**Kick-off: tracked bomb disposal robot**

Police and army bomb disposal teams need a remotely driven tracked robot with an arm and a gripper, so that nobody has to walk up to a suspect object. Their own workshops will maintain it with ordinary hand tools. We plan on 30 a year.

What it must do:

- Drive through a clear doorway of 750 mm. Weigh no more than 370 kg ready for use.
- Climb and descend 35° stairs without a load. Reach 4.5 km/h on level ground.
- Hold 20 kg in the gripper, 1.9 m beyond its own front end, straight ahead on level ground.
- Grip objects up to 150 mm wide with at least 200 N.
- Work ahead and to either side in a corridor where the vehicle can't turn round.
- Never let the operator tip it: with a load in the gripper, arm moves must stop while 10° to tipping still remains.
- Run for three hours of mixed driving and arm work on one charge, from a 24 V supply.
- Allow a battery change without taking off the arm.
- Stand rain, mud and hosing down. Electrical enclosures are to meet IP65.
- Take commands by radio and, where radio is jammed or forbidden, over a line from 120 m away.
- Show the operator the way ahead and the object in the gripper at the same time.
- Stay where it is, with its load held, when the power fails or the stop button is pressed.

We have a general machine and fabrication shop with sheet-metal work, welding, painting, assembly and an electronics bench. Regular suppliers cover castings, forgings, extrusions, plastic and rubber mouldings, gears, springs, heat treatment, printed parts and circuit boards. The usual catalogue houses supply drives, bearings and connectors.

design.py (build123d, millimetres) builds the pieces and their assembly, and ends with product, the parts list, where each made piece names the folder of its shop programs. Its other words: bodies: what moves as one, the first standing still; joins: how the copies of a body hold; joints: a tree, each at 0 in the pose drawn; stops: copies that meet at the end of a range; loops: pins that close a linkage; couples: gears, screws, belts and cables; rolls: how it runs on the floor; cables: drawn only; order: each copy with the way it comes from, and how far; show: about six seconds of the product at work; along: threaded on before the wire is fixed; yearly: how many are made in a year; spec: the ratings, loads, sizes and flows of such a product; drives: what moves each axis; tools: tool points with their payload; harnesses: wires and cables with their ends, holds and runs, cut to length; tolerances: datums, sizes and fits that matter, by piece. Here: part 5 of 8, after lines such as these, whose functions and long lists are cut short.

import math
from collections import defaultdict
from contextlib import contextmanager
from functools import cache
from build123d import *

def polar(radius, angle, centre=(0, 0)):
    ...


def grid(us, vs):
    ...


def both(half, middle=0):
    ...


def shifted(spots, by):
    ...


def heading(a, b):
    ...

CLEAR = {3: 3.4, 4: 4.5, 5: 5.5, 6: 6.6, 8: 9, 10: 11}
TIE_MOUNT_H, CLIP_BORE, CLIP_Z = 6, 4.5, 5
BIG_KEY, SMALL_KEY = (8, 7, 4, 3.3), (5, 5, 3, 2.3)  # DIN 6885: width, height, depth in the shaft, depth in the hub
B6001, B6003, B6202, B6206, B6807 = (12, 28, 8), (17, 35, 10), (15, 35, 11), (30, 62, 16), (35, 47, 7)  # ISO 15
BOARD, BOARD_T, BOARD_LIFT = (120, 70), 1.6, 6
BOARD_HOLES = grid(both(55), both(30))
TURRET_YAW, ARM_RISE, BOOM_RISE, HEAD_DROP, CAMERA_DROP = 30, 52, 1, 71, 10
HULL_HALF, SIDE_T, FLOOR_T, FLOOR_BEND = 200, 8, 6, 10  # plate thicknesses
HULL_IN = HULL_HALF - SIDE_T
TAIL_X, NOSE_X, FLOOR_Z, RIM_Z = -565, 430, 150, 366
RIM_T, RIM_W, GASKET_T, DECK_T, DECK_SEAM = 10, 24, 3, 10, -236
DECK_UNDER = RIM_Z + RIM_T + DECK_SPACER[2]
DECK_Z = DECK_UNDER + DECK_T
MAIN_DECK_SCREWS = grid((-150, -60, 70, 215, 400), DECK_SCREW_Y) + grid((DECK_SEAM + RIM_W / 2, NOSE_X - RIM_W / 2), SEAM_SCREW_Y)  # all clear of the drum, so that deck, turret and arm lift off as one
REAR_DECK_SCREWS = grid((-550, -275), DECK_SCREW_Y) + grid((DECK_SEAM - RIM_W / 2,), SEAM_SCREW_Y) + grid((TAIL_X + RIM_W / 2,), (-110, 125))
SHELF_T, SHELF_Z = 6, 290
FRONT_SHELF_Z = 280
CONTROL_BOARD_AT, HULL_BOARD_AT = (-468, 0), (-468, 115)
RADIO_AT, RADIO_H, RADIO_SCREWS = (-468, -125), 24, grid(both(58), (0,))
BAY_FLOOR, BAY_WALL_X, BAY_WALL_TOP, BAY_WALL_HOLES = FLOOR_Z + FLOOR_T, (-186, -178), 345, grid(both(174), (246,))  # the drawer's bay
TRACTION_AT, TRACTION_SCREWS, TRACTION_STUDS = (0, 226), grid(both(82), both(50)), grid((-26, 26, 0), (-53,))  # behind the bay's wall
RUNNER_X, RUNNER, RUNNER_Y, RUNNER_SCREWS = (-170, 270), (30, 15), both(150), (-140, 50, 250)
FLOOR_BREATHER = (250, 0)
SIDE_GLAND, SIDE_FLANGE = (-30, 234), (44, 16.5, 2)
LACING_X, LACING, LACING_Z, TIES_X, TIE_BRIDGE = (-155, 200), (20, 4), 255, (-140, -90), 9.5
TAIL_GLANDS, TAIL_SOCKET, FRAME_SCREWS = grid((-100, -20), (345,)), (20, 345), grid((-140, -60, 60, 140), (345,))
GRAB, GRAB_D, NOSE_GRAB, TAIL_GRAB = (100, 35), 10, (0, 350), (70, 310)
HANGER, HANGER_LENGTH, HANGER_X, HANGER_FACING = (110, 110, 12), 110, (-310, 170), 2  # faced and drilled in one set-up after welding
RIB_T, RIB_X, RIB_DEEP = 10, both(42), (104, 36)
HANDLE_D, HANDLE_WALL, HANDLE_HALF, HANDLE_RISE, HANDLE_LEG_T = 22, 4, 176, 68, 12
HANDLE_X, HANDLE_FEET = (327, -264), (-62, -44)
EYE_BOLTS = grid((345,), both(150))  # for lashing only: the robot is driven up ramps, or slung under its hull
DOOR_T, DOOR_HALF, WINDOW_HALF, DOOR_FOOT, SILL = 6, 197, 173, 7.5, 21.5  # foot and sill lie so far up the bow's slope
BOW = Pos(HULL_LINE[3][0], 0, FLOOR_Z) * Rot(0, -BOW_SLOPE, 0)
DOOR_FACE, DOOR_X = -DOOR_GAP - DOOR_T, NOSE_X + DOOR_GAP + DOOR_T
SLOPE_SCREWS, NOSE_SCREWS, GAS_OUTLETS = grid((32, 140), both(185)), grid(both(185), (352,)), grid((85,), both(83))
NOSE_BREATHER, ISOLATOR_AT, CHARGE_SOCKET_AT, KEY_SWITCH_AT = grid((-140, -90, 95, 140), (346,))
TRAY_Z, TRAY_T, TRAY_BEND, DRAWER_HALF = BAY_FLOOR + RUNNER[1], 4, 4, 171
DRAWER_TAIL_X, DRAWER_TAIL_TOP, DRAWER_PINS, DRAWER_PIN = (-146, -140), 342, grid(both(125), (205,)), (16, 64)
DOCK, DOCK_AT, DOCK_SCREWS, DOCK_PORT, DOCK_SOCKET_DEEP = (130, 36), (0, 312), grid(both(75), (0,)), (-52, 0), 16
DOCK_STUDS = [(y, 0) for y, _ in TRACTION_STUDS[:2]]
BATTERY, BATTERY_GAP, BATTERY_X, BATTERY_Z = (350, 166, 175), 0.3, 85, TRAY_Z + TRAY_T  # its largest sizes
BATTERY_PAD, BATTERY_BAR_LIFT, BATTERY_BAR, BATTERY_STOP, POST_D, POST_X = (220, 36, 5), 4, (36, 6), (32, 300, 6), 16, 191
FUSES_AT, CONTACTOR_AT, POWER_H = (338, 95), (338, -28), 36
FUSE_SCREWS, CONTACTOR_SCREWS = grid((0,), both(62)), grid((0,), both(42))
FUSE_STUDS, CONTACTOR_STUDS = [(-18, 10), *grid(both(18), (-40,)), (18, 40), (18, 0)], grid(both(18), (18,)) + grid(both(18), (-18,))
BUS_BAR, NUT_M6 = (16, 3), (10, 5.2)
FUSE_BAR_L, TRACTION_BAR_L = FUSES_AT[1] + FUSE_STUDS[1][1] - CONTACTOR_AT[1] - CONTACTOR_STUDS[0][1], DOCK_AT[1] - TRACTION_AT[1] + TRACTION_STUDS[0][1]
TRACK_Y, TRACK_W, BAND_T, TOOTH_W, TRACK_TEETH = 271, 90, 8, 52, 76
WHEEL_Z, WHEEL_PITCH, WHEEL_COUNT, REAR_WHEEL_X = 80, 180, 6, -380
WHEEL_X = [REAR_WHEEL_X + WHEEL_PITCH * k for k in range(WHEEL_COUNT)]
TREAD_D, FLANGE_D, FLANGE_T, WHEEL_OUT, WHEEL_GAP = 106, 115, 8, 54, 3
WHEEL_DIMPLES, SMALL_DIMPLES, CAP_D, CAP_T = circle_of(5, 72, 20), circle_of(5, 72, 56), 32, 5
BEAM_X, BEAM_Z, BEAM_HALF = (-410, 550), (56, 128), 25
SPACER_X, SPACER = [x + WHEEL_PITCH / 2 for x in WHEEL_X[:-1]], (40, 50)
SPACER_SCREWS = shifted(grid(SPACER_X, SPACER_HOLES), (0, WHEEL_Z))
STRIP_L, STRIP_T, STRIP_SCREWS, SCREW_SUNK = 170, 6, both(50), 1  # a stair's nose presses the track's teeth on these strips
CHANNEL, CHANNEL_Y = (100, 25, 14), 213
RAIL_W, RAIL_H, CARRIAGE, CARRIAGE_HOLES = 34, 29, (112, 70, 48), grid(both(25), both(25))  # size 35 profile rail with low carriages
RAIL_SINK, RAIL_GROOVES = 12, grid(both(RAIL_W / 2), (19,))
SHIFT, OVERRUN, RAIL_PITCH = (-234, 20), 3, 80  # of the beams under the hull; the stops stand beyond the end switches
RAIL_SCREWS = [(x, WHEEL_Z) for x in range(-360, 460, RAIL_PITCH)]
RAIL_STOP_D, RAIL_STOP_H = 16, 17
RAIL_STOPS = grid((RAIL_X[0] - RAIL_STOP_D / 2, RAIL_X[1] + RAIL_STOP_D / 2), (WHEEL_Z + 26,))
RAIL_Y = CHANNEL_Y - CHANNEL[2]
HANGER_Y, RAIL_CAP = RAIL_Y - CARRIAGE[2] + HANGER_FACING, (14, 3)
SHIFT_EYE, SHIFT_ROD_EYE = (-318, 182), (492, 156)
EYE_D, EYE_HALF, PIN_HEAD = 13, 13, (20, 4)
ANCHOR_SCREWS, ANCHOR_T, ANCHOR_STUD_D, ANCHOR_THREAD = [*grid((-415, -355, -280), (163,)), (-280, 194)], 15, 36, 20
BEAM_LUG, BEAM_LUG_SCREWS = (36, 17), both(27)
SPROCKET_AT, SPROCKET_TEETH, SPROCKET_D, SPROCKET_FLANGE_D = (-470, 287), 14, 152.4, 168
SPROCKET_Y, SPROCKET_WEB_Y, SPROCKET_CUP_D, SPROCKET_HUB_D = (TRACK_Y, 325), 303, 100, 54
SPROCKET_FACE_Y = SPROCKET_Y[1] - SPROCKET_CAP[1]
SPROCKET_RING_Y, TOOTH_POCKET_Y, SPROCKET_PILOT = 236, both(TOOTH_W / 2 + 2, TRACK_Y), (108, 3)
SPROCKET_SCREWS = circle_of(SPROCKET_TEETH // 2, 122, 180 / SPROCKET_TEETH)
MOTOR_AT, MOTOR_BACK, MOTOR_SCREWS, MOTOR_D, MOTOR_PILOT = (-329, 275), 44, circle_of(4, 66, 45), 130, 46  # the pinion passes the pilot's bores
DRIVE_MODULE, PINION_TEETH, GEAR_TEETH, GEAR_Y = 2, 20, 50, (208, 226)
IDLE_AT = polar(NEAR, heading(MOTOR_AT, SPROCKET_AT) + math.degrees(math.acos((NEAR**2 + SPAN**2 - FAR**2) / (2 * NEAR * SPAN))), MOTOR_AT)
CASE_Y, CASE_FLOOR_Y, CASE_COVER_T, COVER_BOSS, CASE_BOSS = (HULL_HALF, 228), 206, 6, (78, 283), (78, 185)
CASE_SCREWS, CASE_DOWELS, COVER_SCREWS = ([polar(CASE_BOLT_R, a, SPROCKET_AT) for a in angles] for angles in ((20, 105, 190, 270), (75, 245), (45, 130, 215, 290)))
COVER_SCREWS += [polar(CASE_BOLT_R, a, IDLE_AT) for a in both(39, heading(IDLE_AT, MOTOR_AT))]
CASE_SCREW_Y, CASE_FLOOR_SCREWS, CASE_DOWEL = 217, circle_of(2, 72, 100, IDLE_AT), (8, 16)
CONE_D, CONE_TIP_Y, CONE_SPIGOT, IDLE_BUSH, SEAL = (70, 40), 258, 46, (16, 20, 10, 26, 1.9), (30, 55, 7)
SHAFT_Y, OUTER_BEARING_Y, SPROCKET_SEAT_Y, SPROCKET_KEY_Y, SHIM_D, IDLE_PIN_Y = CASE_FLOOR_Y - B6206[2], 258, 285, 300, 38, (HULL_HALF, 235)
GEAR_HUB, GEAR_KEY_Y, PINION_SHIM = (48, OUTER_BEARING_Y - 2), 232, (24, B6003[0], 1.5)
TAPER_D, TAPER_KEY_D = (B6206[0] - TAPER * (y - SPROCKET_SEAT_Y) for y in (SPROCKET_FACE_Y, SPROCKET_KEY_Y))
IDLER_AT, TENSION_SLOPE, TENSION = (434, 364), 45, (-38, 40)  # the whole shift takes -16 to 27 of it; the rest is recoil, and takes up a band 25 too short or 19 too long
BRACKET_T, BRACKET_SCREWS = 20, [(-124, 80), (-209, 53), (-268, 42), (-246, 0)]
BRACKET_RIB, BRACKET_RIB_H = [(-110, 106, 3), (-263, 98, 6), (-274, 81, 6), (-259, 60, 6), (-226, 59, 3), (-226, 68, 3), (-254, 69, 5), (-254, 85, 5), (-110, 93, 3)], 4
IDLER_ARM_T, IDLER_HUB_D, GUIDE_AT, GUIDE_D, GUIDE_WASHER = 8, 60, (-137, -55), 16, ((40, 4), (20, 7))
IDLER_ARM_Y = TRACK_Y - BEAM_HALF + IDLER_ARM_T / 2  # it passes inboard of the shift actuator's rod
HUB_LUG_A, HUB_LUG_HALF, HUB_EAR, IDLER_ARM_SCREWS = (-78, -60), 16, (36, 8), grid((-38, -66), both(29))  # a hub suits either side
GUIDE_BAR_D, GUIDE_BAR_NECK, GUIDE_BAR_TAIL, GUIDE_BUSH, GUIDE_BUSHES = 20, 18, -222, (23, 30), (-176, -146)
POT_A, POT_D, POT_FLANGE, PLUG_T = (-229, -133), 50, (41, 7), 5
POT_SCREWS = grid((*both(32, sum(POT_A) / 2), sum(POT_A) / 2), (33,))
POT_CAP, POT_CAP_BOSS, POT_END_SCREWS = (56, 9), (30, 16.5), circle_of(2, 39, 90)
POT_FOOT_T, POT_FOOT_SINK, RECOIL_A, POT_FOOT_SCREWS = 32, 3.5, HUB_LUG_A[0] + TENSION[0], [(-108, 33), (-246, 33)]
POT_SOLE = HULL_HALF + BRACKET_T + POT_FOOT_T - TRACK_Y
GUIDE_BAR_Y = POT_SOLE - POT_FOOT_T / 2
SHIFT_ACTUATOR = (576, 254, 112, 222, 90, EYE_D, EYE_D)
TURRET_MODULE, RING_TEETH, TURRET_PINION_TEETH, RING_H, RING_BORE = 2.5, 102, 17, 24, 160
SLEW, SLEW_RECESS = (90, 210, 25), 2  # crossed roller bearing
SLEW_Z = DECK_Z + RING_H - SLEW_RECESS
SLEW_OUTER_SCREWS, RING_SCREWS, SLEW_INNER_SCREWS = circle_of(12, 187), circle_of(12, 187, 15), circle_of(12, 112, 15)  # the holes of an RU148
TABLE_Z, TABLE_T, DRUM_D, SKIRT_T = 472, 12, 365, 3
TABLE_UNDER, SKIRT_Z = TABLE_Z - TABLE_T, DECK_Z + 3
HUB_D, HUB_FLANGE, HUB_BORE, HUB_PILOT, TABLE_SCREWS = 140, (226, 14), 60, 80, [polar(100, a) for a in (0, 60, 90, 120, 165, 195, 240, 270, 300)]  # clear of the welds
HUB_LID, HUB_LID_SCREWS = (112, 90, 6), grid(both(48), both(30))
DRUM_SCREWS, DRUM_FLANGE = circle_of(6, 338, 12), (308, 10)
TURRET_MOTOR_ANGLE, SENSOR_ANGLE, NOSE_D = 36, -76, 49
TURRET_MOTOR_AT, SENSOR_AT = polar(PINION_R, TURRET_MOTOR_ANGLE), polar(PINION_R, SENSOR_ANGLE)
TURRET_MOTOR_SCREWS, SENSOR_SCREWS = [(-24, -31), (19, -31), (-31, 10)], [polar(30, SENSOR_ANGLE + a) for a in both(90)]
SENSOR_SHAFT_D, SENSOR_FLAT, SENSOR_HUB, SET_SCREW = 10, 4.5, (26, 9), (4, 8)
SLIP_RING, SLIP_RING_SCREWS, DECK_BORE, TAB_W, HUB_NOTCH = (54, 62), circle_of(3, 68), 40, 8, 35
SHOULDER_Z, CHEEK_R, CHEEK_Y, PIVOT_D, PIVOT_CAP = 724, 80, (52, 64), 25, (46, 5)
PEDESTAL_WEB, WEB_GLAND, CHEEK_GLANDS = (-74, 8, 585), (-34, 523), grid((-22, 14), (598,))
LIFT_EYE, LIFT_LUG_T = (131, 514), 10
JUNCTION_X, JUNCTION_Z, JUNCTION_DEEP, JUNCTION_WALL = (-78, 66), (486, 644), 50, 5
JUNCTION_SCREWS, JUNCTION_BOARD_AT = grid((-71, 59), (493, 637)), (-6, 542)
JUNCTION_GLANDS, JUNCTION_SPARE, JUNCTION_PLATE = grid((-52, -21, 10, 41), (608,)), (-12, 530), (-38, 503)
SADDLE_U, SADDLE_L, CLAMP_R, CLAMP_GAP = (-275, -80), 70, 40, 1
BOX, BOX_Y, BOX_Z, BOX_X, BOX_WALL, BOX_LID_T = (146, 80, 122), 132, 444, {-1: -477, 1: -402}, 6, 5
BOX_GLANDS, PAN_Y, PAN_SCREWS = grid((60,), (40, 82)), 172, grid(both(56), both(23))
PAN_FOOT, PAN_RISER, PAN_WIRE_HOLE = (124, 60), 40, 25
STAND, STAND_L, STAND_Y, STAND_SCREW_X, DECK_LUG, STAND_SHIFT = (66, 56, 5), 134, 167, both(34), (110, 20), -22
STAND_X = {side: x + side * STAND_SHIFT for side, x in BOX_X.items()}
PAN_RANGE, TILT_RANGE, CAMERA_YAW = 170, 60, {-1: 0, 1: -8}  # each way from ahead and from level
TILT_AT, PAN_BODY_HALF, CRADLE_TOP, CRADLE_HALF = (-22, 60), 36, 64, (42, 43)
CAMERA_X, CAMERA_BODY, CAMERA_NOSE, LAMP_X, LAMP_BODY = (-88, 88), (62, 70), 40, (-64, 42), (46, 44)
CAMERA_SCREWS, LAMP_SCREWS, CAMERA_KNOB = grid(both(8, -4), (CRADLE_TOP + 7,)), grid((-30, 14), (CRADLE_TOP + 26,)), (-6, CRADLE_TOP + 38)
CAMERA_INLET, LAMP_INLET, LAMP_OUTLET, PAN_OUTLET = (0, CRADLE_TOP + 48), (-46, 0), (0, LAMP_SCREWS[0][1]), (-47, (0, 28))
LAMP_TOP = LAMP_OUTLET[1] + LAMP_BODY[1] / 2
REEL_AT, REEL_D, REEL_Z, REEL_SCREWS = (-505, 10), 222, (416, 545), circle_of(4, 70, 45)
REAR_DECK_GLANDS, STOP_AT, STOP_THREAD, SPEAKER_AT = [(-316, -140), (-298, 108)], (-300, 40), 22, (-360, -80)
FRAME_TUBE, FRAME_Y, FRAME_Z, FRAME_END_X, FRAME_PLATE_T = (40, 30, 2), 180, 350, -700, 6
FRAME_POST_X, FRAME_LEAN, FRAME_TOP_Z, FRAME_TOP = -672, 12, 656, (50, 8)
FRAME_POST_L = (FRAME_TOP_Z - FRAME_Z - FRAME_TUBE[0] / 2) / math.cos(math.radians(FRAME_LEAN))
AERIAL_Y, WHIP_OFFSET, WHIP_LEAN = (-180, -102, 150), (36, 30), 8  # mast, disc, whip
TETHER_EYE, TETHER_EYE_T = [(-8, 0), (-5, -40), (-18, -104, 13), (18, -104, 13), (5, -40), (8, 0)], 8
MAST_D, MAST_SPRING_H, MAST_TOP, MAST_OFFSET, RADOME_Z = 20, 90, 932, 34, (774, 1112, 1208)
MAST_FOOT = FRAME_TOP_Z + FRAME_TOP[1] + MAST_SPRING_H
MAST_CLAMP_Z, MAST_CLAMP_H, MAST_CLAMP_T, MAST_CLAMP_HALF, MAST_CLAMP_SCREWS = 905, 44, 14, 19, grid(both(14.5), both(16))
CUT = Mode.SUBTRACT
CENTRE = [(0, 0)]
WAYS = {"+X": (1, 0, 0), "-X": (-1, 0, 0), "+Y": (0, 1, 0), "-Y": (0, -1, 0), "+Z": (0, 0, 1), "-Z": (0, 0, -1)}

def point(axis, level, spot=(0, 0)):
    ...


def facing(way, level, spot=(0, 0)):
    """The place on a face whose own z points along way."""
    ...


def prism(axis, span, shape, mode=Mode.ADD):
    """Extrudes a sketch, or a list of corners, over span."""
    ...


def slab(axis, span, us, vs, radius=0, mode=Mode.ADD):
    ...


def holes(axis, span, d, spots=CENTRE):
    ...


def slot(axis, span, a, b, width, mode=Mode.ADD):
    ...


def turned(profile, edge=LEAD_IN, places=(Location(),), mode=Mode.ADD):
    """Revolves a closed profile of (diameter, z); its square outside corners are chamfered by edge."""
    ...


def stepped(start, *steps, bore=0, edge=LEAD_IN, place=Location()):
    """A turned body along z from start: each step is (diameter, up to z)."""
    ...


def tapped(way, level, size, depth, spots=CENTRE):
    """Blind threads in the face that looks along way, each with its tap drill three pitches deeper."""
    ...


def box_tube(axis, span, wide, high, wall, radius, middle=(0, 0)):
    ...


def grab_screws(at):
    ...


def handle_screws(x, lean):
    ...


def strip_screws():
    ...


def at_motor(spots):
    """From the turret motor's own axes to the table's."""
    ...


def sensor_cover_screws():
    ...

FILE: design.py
def make_frame_plate():
    with BuildPart() as part:
        span = (TAIL_X - FRAME_PLATE_T, TAIL_X)
        slab("X", span, both(HULL_HALF), (FRAME_Z - 26, FRAME_Z + 26), 4)
        holes("X", span, CLEAR[8], FRAME_SCREWS)
        holes("X", span, 30, [*TAIL_GLANDS, TAIL_SOCKET])
    return part.part


def make_frame_arm():
    with BuildPart() as part:
        high, wide, wall = FRAME_TUBE
        box_tube("X", (FRAME_END_X, TAIL_X - FRAME_PLATE_T), wide, high, wall, 2 * wall)
    return part.part


def make_frame_bar():
    with BuildPart() as part:
        high, wide, wall = FRAME_TUBE
        box_tube("X", both(FRAME_Y - wide / 2), wide, high, wall, 2 * wall)
        holes("Z", (-high, 0), 5)
    return part.part


def make_frame_post():
    """Along x, with both ends mitred by its lean."""
    with BuildPart() as part:
        high, wide, wall = FRAME_TUBE
        box_tube("X", (-high, FRAME_POST_L + high), wide, high, wall, 2 * wall)
        skew = high * math.tan(math.radians(FRAME_LEAN))
        prism("Y", both(wide), [(-skew, -high), (FRAME_POST_L - skew, -high), (FRAME_POST_L + skew, high), (skew, high)], Mode.INTERSECT)
        holes("Z", (0, high), 5, [(25, 0)])
    return part.part


def make_tether_eye():
    with BuildPart() as part:
        span = both(TETHER_EYE_T / 2)
        prism("Y", span, TETHER_EYE)
        slot("Y", span, (0, -80), (0, -90), 12, CUT)
    return part.part


def make_frame_top():
    with BuildPart() as part:
        slab("Z", (0, FRAME_TOP[1]), both(FRAME_TOP[0] / 2), both(HULL_HALF), 4)
        holes("Z", (0, FRAME_TOP[1]), 10, grid((0,), AERIAL_Y))
    return part.part


def make_mast_spring():
    with BuildPart() as part:
        coils = [(32 - 5 * (k % 2), 10 + 2.5 * k) for k in range(29)]
        turned([(0, -8), (10, -8), (10, 0), (26, 0), (26, 8), *coils, (26, 82), (26, MAST_SPRING_H), (10, MAST_SPRING_H), (10, MAST_SPRING_H + 16), (0, MAST_SPRING_H + 16)])
    return part.part


def make_mast():
    with BuildPart() as part:
        stepped(MAST_FOOT, (MAST_D, MAST_TOP))
        tapped("-Z", MAST_FOOT, 10, 20)
    return part.part


def make_mast_clamp():
    """It squeezes the radome's tube, which stands on z, into the saddle."""
    with BuildPart() as part:
        span = both(MAST_CLAMP_H / 2)
        slab("Z", span, (CLAMP_GAP, MAST_CLAMP_T), both(MAST_CLAMP_HALF), 1)
        holes("Z", span, MAST_D)
        holes("X", (0, MAST_CLAMP_T), CLEAR[4], MAST_CLAMP_SCREWS)
    return part.part


def make_mast_saddle():
    with BuildPart() as part:
        span, half = both(MAST_CLAMP_H / 2), [(-CLAMP_GAP, MAST_CLAMP_HALF, 1), (-MAST_CLAMP_T, MAST_CLAMP_HALF, 3), (6 - MAST_OFFSET, MAST_D / 2)]
        prism("Z", span, half + [(x, -y, *rest) for x, y, *rest in half[::-1]])
        holes("Z", span, MAST_D, [(0, 0), (-MAST_OFFSET, 0)])
        tapped("+X", -CLAMP_GAP, 4, 11.2, MAST_CLAMP_SCREWS)
    return part.part


def make_radome_tube():
    with BuildPart() as part:
        stepped(RADOME_Z[0], (MAST_D, 812), (26, 822), (MAST_D, 1045), (24, RADOME_Z[1] - 8), (90, RADOME_Z[1]), edge=1)
    return part.part


def make_radome():
    with BuildPart() as part:
        stepped(RADOME_Z[1], (96, RADOME_Z[2]), edge=4)
    return part.part


def make_disc_aerial():
    with BuildPart() as part:
        turned([(0, -16), (10, -16), (10, 0), (16, 0), (16, 46), (20, 46), (20, 182), (64, 214), (64, 218), (0, 220)])
    return part.part


def make_whip_aerial():
    with BuildPart() as part:
        stepped(-16, (10, 0))
        slot("Z", (0, 8), (0, 0), WHIP_OFFSET, 24)
        turned([(0, 0), (20, 0), (20, 36), (13, 46), (9, 314), (0, 316)], places=[Pos(*WHIP_OFFSET, 4) * Rot(0, -WHIP_LEAN, 0)])
    return part.part


# ======== Assembly: each copy is named, placed, joined and given its step here
HERE = Location()
PLACES, BODIES, SCREWS, STEPS = defaultdict(list), defaultdict(list), {}, [[]]
JOINS, JOINTS, LOOPS, COUPLES, DRIVES, STOPS, ROLLING = ([] for _ in range(7))
SIDES = {-1: ("Right", "-Y", "+Y"), 1: ("Left", "+Y", "-Y")}


class Link:
    """A body, with the frame in which its pieces are placed."""

    def __init__(self, name, frame=HERE):
        self.name, self.frame = name, frame

    def at(self, place):
        return Link(self.name, self.frame * place)

    def spot(self, *xyz):
        return [round(v, 4) for v in (self.frame * Pos(*xyz)).position]

    def way(self, way):
        return [round(v, 7) for v in (self.frame * Pos(*WAYS.get(way, way))).position - self.frame.position]

    def add(self, piece, place=HERE, **joins):
        PLACES[piece].append(self.frame * place)
        copy = f"{piece}-{len(PLACES[piece])}"
        BODIES[self.name].append(copy)
        JOINS.extend([copy, other, how] for how, others in joins.items() for other in ([others] if isinstance(others, str) else others))
        return copy

    def step(self, come, *copies, **words):
        STEPS[-1].append({"put": list(copies), **({"from": self.way(come), "travel": 300} if come else {}), **words})
        return list(copies)

    def put(self, piece, come, *places, **joins):
        copies = self.step(come, *(self.add(piece, place, **joins) for place in places or [HERE]))
        return copies if len(copies) > 1 else copies[0]

    def screws(self, kind, size, length, way, level, spots=CENTRE):
        name = f"{kind} screw M{size}x{length}"
        SCREWS[name] = (kind, size, length)
        return self.put(name, way, *(facing(way, level, s) for s in spots))

    def fit(self, piece, way, level, spots=CENTRE, **joins):
        return self.put(piece, way, *(facing(way, level, s) for s in spots), **joins)

    def joint(self, name, kind, at, axis, limits=None, **words):
        JOINTS.append({"name": name, "type": kind, "on": self.name, "moves": name, "at": self.spot(*at), "axis": self.way(axis), **({"range": list(limits)} if limits else {}), **words})
        return Link(name, self.frame)

    @contextmanager
    def aside(self, name, come, **words):
        STEPS.append([])
        yield
        steps = STEPS.pop()
        STEPS[-1].append({"group": name, "steps": steps})
        self.step(come, "@" + name, **words)


def travel(length):
    """How far from its place the last step starts."""
    STEPS[-1][-1]["travel"] = length


def drive(link, by, rated, peak, speed, brake=False):
    DRIVES.append({"joint": link.name, "by": by, "rated": rated, "peak": peak, "speed": speed, "brake": brake})


def couple(follows, driver, ratio, between, **words):
    COUPLES.append({"follows": follows.name, "drive": driver.name, "ratio": ratio, "between": between, **words})


def meshed(phase, teeth, line, other_teeth):
    """The angle of a gear that lies along line from one that stands at phase."""
    return line + 180 + (180 - (phase - line) * teeth) / other_teeth


def bearing(name, fixed, turning, come, place, housing):
    """The outer ring is pressed into its seat, against a shoulder."""
    fixed.step(come, fixed.add(f"Bearing {name} outer", place, press=housing), turning.add(f"Bearing {name} inner", place))
    return f"Bearing {name} inner-{len(PLACES[f'Bearing {name} inner'])}"


def end_screw(link, way, level, spot):
    link.fit("Washer M6", way, level, [spot])
    link.screws("Cap", 6, 12, way, level + 1.6 * sum(WAYS[way]), [spot])


def capped(link, way, level, spot=(0, 0)):
    link.fit("Hub cap", way, level, [spot])
    link.screws("Countersunk", 6, 16, way, level + CAP_T * sum(WAYS[way]), [spot])


def mount_board(name, link, piece="Motor board"):
    link.fit("Standoff", "+Z", 0, BOARD_HOLES)
    BOARDS[name] = link.put(piece, "+Z", Pos(0, 0, BOARD_LIFT))
    link.screws("Cap", 3, 6, "+Z", BOARD_LIFT + BOARD_T, BOARD_HOLES)


def actuator(name, kind, size, base, y, eye, rod_eye, pushed, come, hand=1):
    """Hangs an actuator between an eye on base and one on pushed, both given in base's frame."""
    along, length = (rod_eye[0] - eye[0], 0, rod_eye[1] - eye[1]), math.dist(eye, rod_eye)
    case = base.joint(f"{name} swing", "hinge", point("Y", y, eye), "+Y").at(Location(Plane(point("Y", y, eye), x_dir=Vector(0, hand, 0).cross(Vector(along)), z_dir=along)))
    ram = case.joint(f"{name} rod", "slide", (0, 0, 0), "+Z", (size[0] - length, size[0] + size[1] - length))
    LOOPS.append({"between": [ram.name, pushed.name], "at": case.spot(0, 0, length), "axis": base.way("+Y")})
    ACTUATORS[name] = case.add(f"{kind} actuator"), size
    return base.step(come, ACTUATORS[name][0], ram.add(f"{kind} actuator rod", Pos(0, 0, length)))


def pivot(link, spot):
    link.put("Pivot pin", "+Y", facing("-Y", CHEEK_Y[1], spot))
    link.fit("Pivot cap", "-Y", -CHEEK_Y[1], [spot])
    link.screws("Countersunk", 8, 20, "-Y", -CHEEK_Y[1] - PIVOT_CAP[1], [spot])


def wheel_pair(name, carrier, spot, housing):
    """Two wheels on a live axle; carrier's frame lies in the track's middle plane."""
    axle = carrier.joint(name, "hinge", point("Y", 0, spot), "+Y")
    bearing("6202", carrier, axle, "-Y", facing("+Y", -BEAM_HALF, spot), housing)
    axle.fit("Wheel axle", "+Y", 0, [spot])
    bearing("6202", carrier, axle, "+Y", facing("-Y", BEAM_HALF, spot), housing)
    wheels = []
    for side, (_, out, _) in SIDES.items():
        wheels.append(axle.fit("Road wheel", out, 0, [spot]))
        capped(axle, out, side * (WHEEL_OUT - CAP_T), spot)
    return axle, wheels


hull = Link("hull")
bow = hull.at(BOW)
LINKS, BOARDS, GLANDS, SOCKETS, MOUNTS, ACTUATORS = {}, {}, {}, {}, {}, {}


def weld_hull():
    floor = hull.put("Hull floor", None)
    bow.fit("Door boss", "+Z", FLOOR_T, SLOPE_SCREWS, weld=floor)
    hull.fit("Door boss", "-X", NOSE_X - FLOOR_T, NOSE_SCREWS, weld=floor)
    walls = [hull.put(f"{hand} side", out, Pos(0, side * (HULL_HALF - SIDE_T / 2), 0), weld=floor) for side, (hand, out, _) in SIDES.items()]
    hull.put("Bay wall", "+Z", weld=[floor, *walls])
    hull.put("Rear shelf", "+Z", Pos(0, 0, SHELF_Z), weld=walls)
    for side, wall in zip(SIDES, walls):
        hull.put("Lacing bar", "+Z", Pos(0, side * HULL_IN, LACING_Z) * Rot(90 - 90 * side, 0, 0), weld=wall)
    hull.put("Tail boss", "+Z", *(facing("+X", TAIL_X + FLOOR_T, spot) for spot in FRAME_SCREWS), weld=floor)
    hull.put("Hull rim", "+Z", Pos(0, 0, RIM_Z), weld=[floor, *walls])
    for x in HANGER_X:
        hangers = hull.put("Hanger", "-Z", *(Pos(x, side * HANGER_Y, FLOOR_Z) * Rot(0, 0, 90 - 90 * side) * Rot(180, 0, 0) for side in SIDES), weld=floor)
        hull.put("Hanger rib", "-Z", *(Pos(x + along, 0, FLOOR_Z) for along in RIB_X), weld=[floor, *hangers])


def fit_drawer_bay():
    back, front = BAY_WALL_X
    hull.step(None, hull.add("Traction controller", facing("-X", back, TRACTION_AT)), path=[[-110, 0, 0], [0, 0, 300]])
    hull.screws("Cap", 5, 12, "-X", back - 4, shifted(TRACTION_SCREWS, TRACTION_AT))
    travel(100)
    hull.fit("Dock plug", "+X", front, [DOCK_AT])
    hull.screws("Cap", 4, 12, "+X", front + 4, shifted(DOCK_SCREWS, DOCK_AT))
    contacts = shifted(DOCK_STUDS, DOCK_AT)
    hull.put("Traction bar", "-X", *(facing("-X", back - POWER_H, spot) * Rot(0, 0, 90) for spot in contacts))
    travel(100)
    hull.fit("Nut M6", "-X", back - POWER_H - BUS_BAR[1], contacts + shifted(contacts, (0, -TRACTION_BAR_L)))
    travel(100)
    hull.fit("Drawer runner", "+Z", BAY_FLOOR, grid((0,), RUNNER_Y))
    hull.screws("Countersunk", 4, 20, "+Z", TRAY_Z - SCREW_SUNK, grid(RUNNER_SCREWS, RUNNER_Y))
    hull.fit("Drawer pin", "+X", front, DRAWER_PINS)
    hull.screws("Cap", 8, 20, "-X", back, DRAWER_PINS)
    travel(100)
    hull.fit("Grab handle", "-X", TAIL_X, [TAIL_GRAB])
    hull.screws("Button", 6, 16, "+X", TAIL_X + FLOOR_T, grab_screws(TAIL_GRAB))
    travel(100)


def fit_power_drawer():
    hull.put("Door gasket", "+X", glue="Hull floor-1")
    bow.fit("Deck spacer", "-Z", 0, SLOPE_SCREWS, glue="Hull floor-1")
    travel(20)
    hull.fit("Deck spacer", "+X", NOSE_X, NOSE_SCREWS, glue="Hull floor-1")
    with hull.aside("power drawer", "+X"):
        bed = hull.at(Pos(BATTERY_X, 0, BATTERY_Z))
        tray = hull.put("Battery tray", None)
        hull.put("Drawer tail", "-X", weld=tray)
        hull.put("Front shelf", "+Z", Pos(0, 0, FRONT_SHELF_Z), weld=tray)
        hull.put("Bow door", "+X", weld=tray)
        for turn in (0, 180):
            stop = bed.put("Battery stop", "+Z", Rot(0, 0, turn), weld=tray)
            bed.fit("Battery post", "+Z", 0, [polar(POST_X, turn)], weld=stop)
        hull.fit("Dock socket", "-X", DRAWER_TAIL_X[0], [DOCK_AT])
        hull.screws("Cap", 4, 12, "-X", DRAWER_TAIL_X[0] - 4, shifted(DOCK_SCREWS, DOCK_AT))
        hull.fit("Grab handle", "+X", DOOR_X, [NOSE_GRAB])
        hull.screws("Button", 6, 16, "-X", DOOR_X - DOOR_T, grab_screws(NOSE_GRAB))
        isolator = hull.put("Isolator", "-X", facing("+X", DOOR_X, ISOLATOR_AT))
        hull.fit("Isolator key", "+X", DOOR_X, [ISOLATOR_AT], press=isolator)
        for piece, at in (("Key switch", KEY_SWITCH_AT), ("Charging socket", CHARGE_SOCKET_AT), ("Breather", NOSE_BREATHER)):
            hull.fit(piece, "+X", DOOR_X, [at])
        bow.fit("Gas outlet", "-Z", DOOR_FACE, GAS_OUTLETS)
        for piece, at, screws in (("Fuse block", FUSES_AT, FUSE_SCREWS), ("Contactor", CONTACTOR_AT, CONTACTOR_SCREWS)):
            hull.fit(piece, "+Z", FRONT_SHELF_Z, [at])
            hull.screws("Cap", 5, 10, "+Z", FRONT_SHELF_Z + 4, shifted(screws, at))
        terminals = hull.at(Pos(0, 0, FRONT_SHELF_Z + POWER_H))
        feeds, poles = shifted(FUSE_STUDS[1:3], FUSES_AT), shifted(CONTACTOR_STUDS[:2], CONTACTOR_AT)
        terminals.put("Fuse bar", "+Z", *(Pos(*pole) * Rot(0, 0, 90) for pole in poles))
        terminals.fit("Nut M6", "+Z", BUS_BAR[1], feeds + poles)
        for y in both((BATTERY[1] + BATTERY_GAP) / 2):
            bed.fit("Battery", "+Z", 0, [(0, y)])
        strap = bed.at(Pos(0, 0, BATTERY[2] + BATTERY_BAR_LIFT))
        with hull.aside("battery bar", "+Z"):
            bar = strap.put("Battery bar", None)
            strap.put("Battery pad", "-Z", glue=bar)
        strap.screws("Countersunk", 6, 20, "+Z", BATTERY_BAR[1], grid(both(POST_X), (0,)))
    travel(650)
    bow.screws("Button", 6, 25, "-Z", DOOR_FACE, SLOPE_SCREWS)
    travel(30)
    hull.screws("Button", 6, 25, "+X", DOOR_X, NOSE_SCREWS)


def fit_track_drive(side):
    hand, out, back = SIDES[side]
    sprocket, idle, motor = (hull.joint(f"{hand.lower()} {name}", "hinge", point("Y", side * TRACK_Y, at), "+Y")
                             for name, at in (("track", SPROCKET_AT), ("idle gear", IDLE_AT), ("motor", MOTOR_AT)))
    idle_phase = meshed(0, GEAR_TEETH, heading(SPROCKET_AT, IDLE_AT), GEAR_TEETH)
    motor_phase = meshed(idle_phase, GEAR_TEETH, heading(IDLE_AT, MOTOR_AT), PINION_TEETH)
    on_motor, on_shaft = motor.at(facing(out, 0, MOTOR_AT) * Rot(0, 0, -side * motor_phase)), sprocket.at(facing(out, 0, SPROCKET_AT))
    with hull.aside(motor.name, None):
        unit = hull.step(None, hull.add("Traction motor", facing(out, 0, MOTOR_AT)), on_motor.add("Traction motor shaft"))
        on_motor.put("Key 5x5", "+X", Pos(B6003[0] / 2 - SMALL_KEY[2], 0, sum(GEAR_Y) / 2))
        pinion = on_motor.fit("Drive pinion", "+Z", GEAR_Y[0])  # it slides onto its key, between the shaft's shoulder and the cone's bearing
    STEPS[-1][-1]["path"] = [[0, -side * 70, 0], [0, 0, 300]]
    hull.screws("Countersunk", 6, 20, out, side * HULL_HALF, shifted(MOTOR_SCREWS, MOTOR_AT))
    hull.put("Shift anchor", out, Pos(0, side * (HULL_HALF + ANCHOR_T / 2), 0))
    hull.screws("Button", 8, 25, out, side * (HULL_HALF + ANCHOR_T), ANCHOR_SCREWS)
    hull.fit("Anchor stud", out, side * (HULL_HALF + ANCHOR_T), [SHIFT_EYE])
    case, face = hull.put(f"{hand} gear case", out), CASE_Y[1] + CASE_COVER_T
    hull.screws("Cap", 6, 25, out, side * CASE_SCREW_Y, CASE_SCREWS)
    hull.screws("Countersunk", 6, 16, out, side * CASE_FLOOR_Y, CASE_FLOOR_SCREWS)
    hull.fit("Dowel 8x16", out, side * (face - CASE_DOWEL[1]), CASE_DOWELS, press=case)
    hull.fit("Dowel 16x35", out, side * IDLE_PIN_Y[0], [IDLE_AT], press=case)
    on_idle = idle.at(facing(out, 0, IDLE_AT) * Rot(0, 0, -side * idle_phase))
    with hull.aside(idle.name, out):
        idle_gear = on_idle.fit("Idle gear", "+Z", GEAR_Y[0])
        on_idle.fit("Bush 16", "+Z", GEAR_Y[1], press=idle_gear)
        on_idle.fit("Bush 16", "-Z", GEAR_Y[0], press=idle_gear)
    bearing("6206", hull, sprocket, out, facing(out, side * SHAFT_Y, SPROCKET_AT), case)
    with hull.aside(f"{hand.lower()} sprocket shaft", out):
        on_shaft.put("Sprocket shaft", None)
        on_shaft.put("Key 8x7", "+X", Pos(B6206[0] / 2 - BIG_KEY[2], 0, GEAR_KEY_Y))
        gear = on_shaft.fit("Drive gear", "+Z", GEAR_Y[0])
        on_shaft.fit("Shim ring", "+Z", GEAR_HUB[1])
    on_motor.fit("Pinion shim", "+Z", GEAR_Y[1])
    with hull.aside(f"{hand.lower()} case cover", out):
        cover = hull.put(f"{hand} case cover", None)
        bearing("6206", hull, sprocket, back, facing(out, side * OUTER_BEARING_Y, SPROCKET_AT), cover)
        cone = hull.fit("Motor cone", out, 0, [MOTOR_AT], press=cover)
        bearing("6003", hull, motor, back, facing(out, side * CASE_Y[1], MOTOR_AT), cone)
        hull.fit("Shaft seal", out, side * (COVER_BOSS[1] - SEAL[2]), [SPROCKET_AT], press=cover)
    hull.screws("Countersunk", 6, 20, out, side * face, COVER_SCREWS)
    on_shaft.put("Key 8x7x25", "+X", Pos(TAPER_KEY_D / 2 - BIG_KEY[2], 0, SPROCKET_KEY_Y))
    with hull.aside(f"{hand.lower()} sprocket", out):
        wheel = on_shaft.put("Sprocket", None)
        on_shaft.put("Sprocket ring", "-Z")
        on_shaft.screws("Countersunk", 6, 50, "-Z", SPROCKET_RING_Y, SPROCKET_SCREWS)
    on_shaft.fit("Sprocket cap", "+Z", SPROCKET_FACE_Y)
    on_shaft.screws("Countersunk", 10, 30, "+Z", SPROCKET_Y[1])
    couple(idle, sprocket, -1, [idle_gear, gear])
    couple(motor, idle, -GEAR_TEETH / PINION_TEETH, [pinion, idle_gear])
    drive(sprocket, unit, 90, 120, 1008, True)  # a pivot turn asks 90; with the teeth on the slide strips, a 35 degree stair asks 87 and a 45 degree stair 103
    return sprocket, wheel


def fit_tensioner(side):
    hand, out, back = SIDES[side]
    slope = hull.at(Pos(IDLER_AT[0], 0, IDLER_AT[1]) * Rot(0, -TENSION_SLOPE, 0))
    middle, face, outward = slope.at(Pos(0, side * TRACK_Y, 0)), side * (HULL_HALF + BRACKET_T), Rot(90 - 90 * side, 0, 0)
    flange, bar_at = side * (POT_SOLE + POT_FLANGE[1]), (side * GUIDE_BAR_Y, 0)
    slider = middle.joint(f"{hand.lower()} tensioner", "slide", (0, 0, 0), "+X", TENSION, holds_by=[f"{piece}-{(side + 3) // 2}" for piece in ("Gas spring rod", "Gas spring")])  # the gas spring presses it out into the track
    with slope.aside(f"{hand.lower()} tension bracket", out):
        bracket = slope.put("Tension bracket", None, Pos(0, side * (HULL_HALF + BRACKET_T / 2), 0))
        slope.put("Bracket rib", out, Pos(0, face + side * BRACKET_RIB_H / 2, 0), weld=bracket)
    slope.screws("Button", 8, 30, out, face, BRACKET_SCREWS)
    slope.fit("Guide post", out, face, [GUIDE_AT])
    with slope.aside(slider.name, out):
        foot = middle.put("Pot foot", None, Pos(0, *bar_at))
        for along in GUIDE_BUSHES:
            middle.fit("Guide bush", "+X", along, [bar_at], press=foot)
        with middle.aside(f"{hand.lower()} spring pot", out):
            middle.put("Spring pot", None, Pos(sum(POT_A) / 2, 0, 0) * Rot(0, 0, 90 - 90 * side))
            middle.put("Pot plug", "-X", Pos(POT_A[0], 0, 0) * outward)
            middle.screws("Countersunk", 4, 16, "-X", POT_A[0] - PLUG_T, POT_END_SCREWS)
            middle.step("+X", middle.add("Gas spring", facing("+X", POT_A[0])), slider.add("Gas spring rod", facing("+X", POT_A[0])))
            middle.put("Pot cap", "+X", Pos(POT_A[1], 0, 0) * outward)
            middle.screws("Cap", 4, 12, "+X", POT_A[1] + POT_CAP[1] - 4, POT_END_SCREWS)
            slider.fit("Plunger", "+X", 0)
        middle.screws("Cap", 8, 20, out, flange, POT_SCREWS[2:])
        with middle.aside(f"{hand.lower()} idler arm", "+X"):
            hub = slider.put("Idler hub", None, outward)
            slider.put("Guide bar", "-X", facing("+X", 0, bar_at), press=hub)
            slider.put("Idler arm", back, Pos(0, side * (IDLER_ARM_Y - TRACK_Y), 0))
            slider.screws("Button", 6, 16, out, side * (IDLER_ARM_T + HUB_EAR[1] - BEAM_HALF), IDLER_ARM_SCREWS[::2])
        idler = wheel_pair(f"{hand.lower()} idler", slider, (0, 0), hub)
    middle.screws("Button", 8, 45, out, side * (POT_SOLE - POT_FOOT_SINK), POT_FOOT_SCREWS)
    middle.screws("Cap", 8, 55, out, flange, POT_SCREWS[:2])
    washer = IDLER_ARM_Y + IDLER_ARM_T / 2 + 0.2
    slope.fit("Guide washer", out, side * washer, [GUIDE_AT])
    slope.screws("Countersunk", 6, 20, out, side * (washer + GUIDE_WASHER[1][1]), [GUIDE_AT])
    return idler


def fit_running_gear(side, sprocket, sprocket_wheel):
    hand, out, back = SIDES[side]
    wheels = [fit_tensioner(side)]
    carrier = hull.joint(f"{hand.lower()} shift", "slide", (0, side * RAIL_Y, WHEEL_Z), "+X", SHIFT)
    beam, web = carrier.at(Pos(0, side * TRACK_Y, 0)), side * RAIL_Y
    with hull.aside(f"{hand.lower()} beam", "-Z"):
        bar = beam.put("Wheel beam", None)
        beam.fit("Slide strip", "-Z", BEAM_Z[0], grid(SPACER_X, (0,)))
        beam.screws("Countersunk", 4, 12, "-Z", BEAM_Z[0] - STRIP_T + SCREW_SUNK, strip_screws())
        beam.put("Beam lug", "+Z", Pos(*point("Y", 0, SHIFT_ROD_EYE)))
        beam.screws("Countersunk", 8, 20, "+Z", BEAM_Z[1] + 9, [(SHIFT_ROD_EYE[0] + x, 0) for x in BEAM_LUG_SCREWS])
        wheels += [wheel_pair(f"{hand.lower()} wheel {k + 1}", beam, (x, WHEEL_Z), bar) for k, x in enumerate(WHEEL_X)]
        carrier.fit("Beam spacer", back, side * (TRACK_Y - BEAM_HALF), grid(SPACER_X, (WHEEL_Z,)))
        carrier.fit("Guide channel", back, side * CHANNEL_Y, [(0, WHEEL_Z)])
        carrier.screws("Countersunk", 8, 60, back, web, SPACER_SCREWS)
        rail = carrier.fit("Rail", back, web, [(0, WHEEL_Z)])
        carrier.screws("Cap", 8, 30, back, web - side * (RAIL_H - RAIL_SINK), RAIL_SCREWS)
        carrier.fit("Rail cap", back, web - side * (RAIL_H - RAIL_CAP[1]), RAIL_SCREWS, press=rail)
        for x in HANGER_X:
            hull.step("+X", hull.add("Carriage", facing(back, web, (x, WHEEL_Z))), travel=1000)
        carrier.fit("Rail stop", back, web, RAIL_STOPS)
        carrier.screws("Cap", 6, 25, back, web - side * RAIL_STOP_H, RAIL_STOPS)
    unit = actuator(f"{hand.lower()} shift", "Shift", SHIFT_ACTUATOR, hull, side * TRACK_Y, SHIFT_EYE, SHIFT_ROD_EYE, carrier, out, -1)
    STEPS[-1].insert(-2, STEPS[-1].pop())
    hull.screws("Cap", 8, 20, back, side * (HANGER_Y - HANGER[2]), [spot for x in HANGER_X for spot in shifted(CARRIAGE_HOLES, (x, WHEEL_Z))])
    travel(150)
    end_screw(hull, out, side * (TRACK_Y + EYE_HALF + 0.3), SHIFT_EYE)
    beam.put("Eye pin", back, facing(out, -side * BEAM_HALF, SHIFT_ROD_EYE))
    end_screw(beam, out, side * BEAM_HALF, SHIFT_ROD_EYE)
    drive(carrier, unit, 4500, 4500, 14, True)
    with hull.aside(f"{hand.lower()} band", None, in_place="wound"):  # an endless band, slid on with the idler jacked in and the outer wheels and sprocket off; it is drawn in one shape
        cord = hull.put("Track cord", None, Pos(0, side * TRACK_Y, 0))
        track = hull.step(None, hull.add("Track", Pos(0, side * TRACK_Y, 0), overmould=cord), in_place="poured")[0]
    for axle, pair in wheels:
        COUPLES.append({"follows": axle.name, "drive": sprocket.name, "between": [pair[side > 0], sprocket_wheel], "belt": track})
    ROLLING.append([sprocket.name, sprocket_wheel])  # the sprocket drives the track, and the track lies on the floor

def fit_hull_electrics():
    hull.fit("Breather", "-Z", FLOOR_Z, [FLOOR_BREATHER])
    hull.fit("Radio", "+Z", SHELF_Z, [RADIO_AT])
    hull.screws("Cap", 5, 10, "+Z", SHELF_Z + 4, shifted(RADIO_SCREWS, RADIO_AT))
    mount_board("control", hull.at(Pos(*CONTROL_BOARD_AT, SHELF_Z)), "Control board")
    mount_board("hull", hull.at(Pos(*HULL_BOARD_AT, SHELF_Z)))
    for side, (_, out, _) in SIDES.items():
        hull.fit("Socket flange", out, side * HULL_HALF, [SIDE_GLAND])
        sockets(f"side {side}", hull, out, side * (HULL_HALF + SIDE_FLANGE[2]), [SIDE_GLAND])
    glands("tail", hull, "-X", TAIL_X, TAIL_GLANDS)
    sockets("tail", hull, "-X", TAIL_X, [TAIL_SOCKET])
    hull.put("Deck gasket", "+Z", Pos(0, 0, RIM_Z + RIM_T))
    hull.fit("Deck spacer", "+Z", RIM_Z + RIM_T, MAIN_DECK_SCREWS + REAR_DECK_SCREWS)


def sockets(name, link, way, level, spots, reach=300, kinds=("Panel socket", "Cable plug"), turn=0):
    """Screws panel sockets in and their plugs on, and keeps each pair for the wiring."""
    halves = [link.step(way, *(link.add(piece, facing(way, level, s) * Rot(0, 0, turn)) for s in spots), travel=reach) for piece in kinds]
    SOCKETS[name] = list(zip(*halves))


def glands(name, link, way, level, spots):
    """Screws glands in, and keeps each as a hold for the wiring."""
    copies = link.step(way, *(link.add("Cable gland", facing(way, level, s)) for s in spots))
    GLANDS[name] = [{"by": copy, "at": link.spot(*point(way[1], level + 19 * sum(WAYS[way]), s)), "along": link.way(way)} for copy, s in zip(copies, spots)]


def tie_mount(name, link, carrier):
    """Bonds a mount at the origin of link's frame, and keeps it as a hold for the wiring."""
    MOUNTS[name] = {"tie": link.put("Tie mount", "+Z", glue=carrier), "at": link.spot(0, 0, TIE_MOUNT_H + 4), "along": link.way("+X")}
    travel(25)


def fit_camera_head(side):
    hand, out, back = SIDES[side]
    foot = hull.at(Pos(BOX_X[side], side * PAN_Y, BOX_Z + BOX[2]))
    foot.put("Pan O-ring", "+Z")
    if side > 0:
        foot.put("Pan riser", "+Z")
        foot = foot.at(Pos(0, 0, PAN_RISER))
        foot.put("Pan O-ring", "+Z")
    pan = foot.joint(f"{hand.lower()} camera pan", "hinge", (0, 0, 0), "+Z", both(PAN_RANGE, -CAMERA_YAW[side])).at(Rot(0, 0, CAMERA_YAW[side]))
    axis = point("Y", 0, TILT_AT)
    tilt = pan.joint(f"{hand.lower()} camera tilt", "hinge", axis, "-Y", both(TILT_RANGE, CAMERA_DROP)).at(Pos(*axis) * Rot(0, CAMERA_DROP, 0))
    unit = foot.step("+Z", foot.add("Pan foot"), pan.add("Pan body"), tilt.add("Tilt cradle"))
    for row in (PAN_SCREWS[:2], PAN_SCREWS[2:]):
        screws = foot.screws("Cap", 5, 55 if side > 0 else 16, "+Z", 5, row)
        STEPS[-1][-1] = {"put": screws, "path": [[0, 0, 57], [row[0][0], 0, 0], [0, 0, 300]]}  # they go in under the cradle
    wide = CAMERA_BODY[0]
    tilt.put("Drive camera", "+Z")
    tilt.screws("Button", 4, 20, out, side * wide / 2, CAMERA_SCREWS)
    travel(60)
    beside = tilt.at(Pos(0, -side * (wide + LAMP_BODY[0]) / 2, 0))
    lamp = beside.put("Drive lamp", back)
    travel(90)
    beside.screws("Cap", 5, 55, back, -side * LAMP_BODY[0] / 2, LAMP_SCREWS)
    travel(90)
    inlet = beside.put("Elbow plug", "+Z", facing("+Z", LAMP_TOP, LAMP_INLET) * Rot(0, 0, 180))
    SOCKETS[f"lamp {side}"] = [(lamp, inlet), (lamp, beside.fit("Cable plug", "-X", LAMP_X[0], [LAMP_OUTLET]))]
    travel(40)
    tilt.put("Fan knob", out, facing(out, side * wide / 2, CAMERA_KNOB) * Rot(0, 0, 90 + 110 * side))
    drive(pan, unit[:2], 3, 5, 20)
    drive(tilt, unit[1:], 3, 5, 20)


def fit_rear_deck():
    with hull.aside("rear deck", "+Z"):
        deck = hull.put("Rear deck", None, Pos(0, 0, DECK_UNDER))
        hull.fit("Deck lug", "+Z", DECK_Z, [(STAND_X[side], side * STAND_Y) for side in SIDES], weld=deck)
        reel = hull.joint("tether reel", "hinge", (*REEL_AT, REEL_Z[0]), "+Z")
        drive(reel, hull.step("+Z", hull.add("Reel frame", Pos(*REEL_AT)), reel.add("Reel drum", Pos(*REEL_AT))), 2, 4, 800)
        hull.screws("Cap", 6, 20, "-Z", DECK_UNDER, shifted(REEL_SCREWS, REEL_AT))
        hull.fit("Stop button", "+Z", DECK_Z, [STOP_AT])
        hull.fit("Speaker", "+Z", DECK_Z, [SPEAKER_AT])
        sockets("rear deck", hull, "+Z", DECK_Z, REAR_DECK_GLANDS)
    hull.screws("Button", 6, 20, "+Z", DECK_Z, REAR_DECK_SCREWS)
    travel(120)
    for side, (hand, out, back) in SIDES.items():
        box, feet = hull.at(Pos(BOX_X[side], side * BOX_Y, BOX_Z) * Rot(0, 0, 90 - 90 * side)), [STAND_X[side] + x for x in STAND_SCREW_X]
        with hull.aside(f"{hand.lower()} box", "+Z"):
            box.put("Rear box", None)
            stand = hull.fit("Box stand", "-Z", BOX_Z, [(STAND_X[side], side * STAND_Y)])
            hull.fit("Data plate", out, side * (STAND_Y + STAND[0] / 2), [(STAND_X[side], BOX_Z - STAND[1] / 2)], glue=stand)
            hull.screws("Cap", 6, 16, "-Z", BOX_Z - STAND[2], grid(feet, (side * STAND_Y,)))
            mount_board(f"box {side}", box.at(facing("+Y", BOX_WALL, (0, BOX[2] / 2))), "Light motor board")
            (rear, front), (lower, upper) = both(BOX[0] / 2, BOX_X[side]), [(side * (BOX_Y + y), BOX_Z + z) for y, z in BOX_GLANDS]
            sockets(f"box {side} front", hull, "+X", front, [lower])
            hull.fit("Blanking cap", "+X", front, [upper])
            if side < 0:
                sockets("box rear", hull, "-X", rear, [upper], 60)
                sockets("box elbow", hull, "-X", rear, [lower], 60, ("Panel socket", "Elbow plug"), 90)
            else:
                hull.fit("Blanking cap", "-X", rear, [upper, lower])
        for way, reach in ((out, STAND_Y + STAND[0] / 2), (back, STAND_Y - STAND[0] / 2)):
            hull.screws("Button", 8, 16, way, side * reach, grid(feet, (DECK_Z + DECK_LUG[1] / 2,)))
            travel(22)
        fit_camera_head(side)
        LINKS[f"box {side}"] = box


def fit_main_deck():
    turret = hull.joint("turret", "hinge", (0, 0, SLEW_Z), "+Z").at(Rot(0, 0, TURRET_YAW))
    with hull.aside("main deck", "+Z"):
        deck = hull.put("Main deck", None, Pos(0, 0, DECK_UNDER))
        tie_mount("deck", hull.at(facing("-Z", DECK_UNDER, (-135, 0))), deck)
        hull.fit("Ring gear", "+Z", DECK_Z)
        hull.screws("Cap", 8, 25, "-Z", DECK_UNDER, RING_SCREWS)
        hull.step("+Z", hull.add("Slip ring stator", Pos(0, 0, DECK_Z)), turret.add("Slip ring rotor", Pos(0, 0, DECK_Z + 10)))
        hull.screws("Cap", 4, 12, "+Z", DECK_Z + 4, SLIP_RING_SCREWS)
        hull.fit("Eye bolt", "+Z", DECK_Z, EYE_BOLTS)
        for x, lean in zip(HANDLE_X, (1, -1)):
            handle = hull.at(Pos(x, 0, DECK_Z) * Rot(0, 0, 90 - 90 * lean))
            with hull.aside(f"handle at {x}", "+Z"):
                bar = handle.put("Handle bar", None, Pos(0, 0, HANDLE_RISE))
                for side, (_, out, _) in SIDES.items():
                    handle.put("Handle leg", out, Pos(0, side * (HANDLE_HALF - HANDLE_LEG_T / 2), 0), weld=bar)
            hull.screws("Countersunk", 6, 20, "-Z", DECK_UNDER, handle_screws(x, lean))
    hull.screws("Button", 6, 20, "+Z", DECK_Z, MAIN_DECK_SCREWS)
    hull.step("+Z", hull.add("Slewing ring outer", Pos(0, 0, SLEW_Z)), turret.add("Slewing ring inner", Pos(0, 0, SLEW_Z)))
    hull.screws("Cap", 8, 30, "+Z", SLEW_Z + SLEW[2] - 9, SLEW_OUTER_SCREWS)
    turret.put("Turret hub", "+Z")
    turret.screws("Cap", 8, 30, "+Z", TABLE_UNDER - 9, SLEW_INNER_SCREWS)
    with turret.aside("pedestal", "+Z"):
        table = turret.put("Turret table", None)
        turret.put("Lift lug", "+Z", *(Pos(0, y, 0) for y in both(BEAM_HALF - LIFT_LUG_T / 2)), weld=table)
        cheeks = [turret.put(f"{hand} cheek", "+Z", Pos(0, side * sum(CHEEK_Y) / 2, 0), weld=table) for side, (hand, _, _) in SIDES.items()]
        turret.put("Pedestal web", "-X", weld=[table, *cheeks])
        with turret.aside("drum", "-Z"):
            flange = turret.put("Drum flange", None)
            turret.put("Drum skirt", "-Z", Pos(0, 0, SKIRT_Z), weld=flange)
        turret.screws("Cap", 6, 20, "+Z", TABLE_Z, DRUM_SCREWS)
    turret.screws("Cap", 8, 25, "+Z", TABLE_Z, TABLE_SCREWS)
    with turret.aside("hub lid", "+Z"):
        turret.fit("Hub lid", "+Z", TABLE_Z)
        glands("hub", turret, "+Z", TABLE_Z + HUB_LID[2], CENTRE)
    turret.screws("Cap", 4, 16, "+Z", TABLE_Z + HUB_LID[2], HUB_LID_SCREWS)
    glands("cheek", turret, "+Y", -CHEEK_Y[0], CHEEK_GLANDS)
    travel(30)
    sockets("pedestal", turret, "-X", PEDESTAL_WEB[0], [WEB_GLAND], 50)
    mount_board("turret", turret.at(facing("-Y", -CHEEK_Y[1], JUNCTION_BOARD_AT)))
    with turret.aside("junction cover", "-Y"):
        cover = turret.put("Junction cover", None, Pos(0, -CHEEK_Y[1], 0))
        turret.fit("Data plate", "-Y", -CHEEK_Y[1] - JUNCTION_DEEP, [JUNCTION_PLATE], glue=cover)
        turret.put("Junction O-ring", "+Y", Pos(0, -CHEEK_Y[1], 0))
        sockets("junction", turret, "-Y", -CHEEK_Y[1] - JUNCTION_DEEP, JUNCTION_GLANDS)
    turret.screws("Cap", 5, 55, "-Y", 5 - CHEEK_Y[1] - JUNCTION_DEEP, JUNCTION_SCREWS)
    return turret


def fit_turret_drive(turret):
    ring_gear = "Ring gear-1"
    motor, sensor = (turret.joint(name, "hinge", (*at, DECK_Z), "+Z").at(Pos(*at) * Rot(0, 0, meshed(-TURRET_YAW, RING_TEETH, angle, TURRET_PINION_TEETH)))
                     for name, at, angle in (("turret motor", TURRET_MOTOR_AT, TURRET_MOTOR_ANGLE), ("turret sensor", SENSOR_AT, SENSOR_ANGLE)))
    with turret.aside("turret motor", "+Z"):
        unit = turret.step(None, turret.add("Turret motor", Pos(*TURRET_MOTOR_AT, TABLE_Z) * Rot(0, 0, TURRET_MOTOR_ANGLE)), motor.add("Turret motor shaft"))
        motor.put("Key 5x5", "+X", Pos(B6003[0] / 2 - SMALL_KEY[2], 0, DECK_Z + 2 + RING_H / 2))
        pinion = motor.put("Turret pinion", "-Z", Pos(0, 0, DECK_Z + 2), press=unit[1])  # shrunk on at 150 C, so that no force goes through the motor
    travel(120)
    turret.screws("Cap", 8, 20, "+Z", TABLE_Z + 10, at_motor(TURRET_MOTOR_SCREWS))
    travel(120)
    with turret.aside("turret sensor", "+Z"):
        turret.step(None, turret.add("Turret sensor", Pos(*SENSOR_AT, TABLE_Z)), sensor.add("Turret sensor shaft", Pos(0, 0, DECK_Z + RING_H / 2)))
        follower = sensor.put("Sensor pinion", "-Z", Pos(0, 0, DECK_Z + RING_H / 2))
        sensor.fit("Set screw M4x8", "+X", SENSOR_FLAT + SET_SCREW[1], [(0, DECK_Z + (RING_H - SENSOR_HUB[1]) / 2)])
    travel(88)
    turret.screws("Cap", 4, 12, "+Z", TABLE_Z + 4, shifted(SENSOR_SCREWS, SENSOR_AT))
    travel(60)
    couple(motor, turret, RING_TEETH / TURRET_PINION_TEETH, [pinion, ring_gear])
    couple(sensor, turret, RING_TEETH / TURRET_PINION_TEETH, [follower, ring_gear])
    drive(turret, unit, 230, 300, 15)  # its worm locks itself
    turret.fit("Sensor cover", "+Z", TABLE_Z)
    travel(60)
    turret.screws("Cap", 4, 12, "+Z", TABLE_Z + 4, sensor_cover_screws())
    travel(60)
    turret.fit("Blanking cap", "-Y", -CHEEK_Y[1] - JUNCTION_DEEP, [JUNCTION_SPARE])
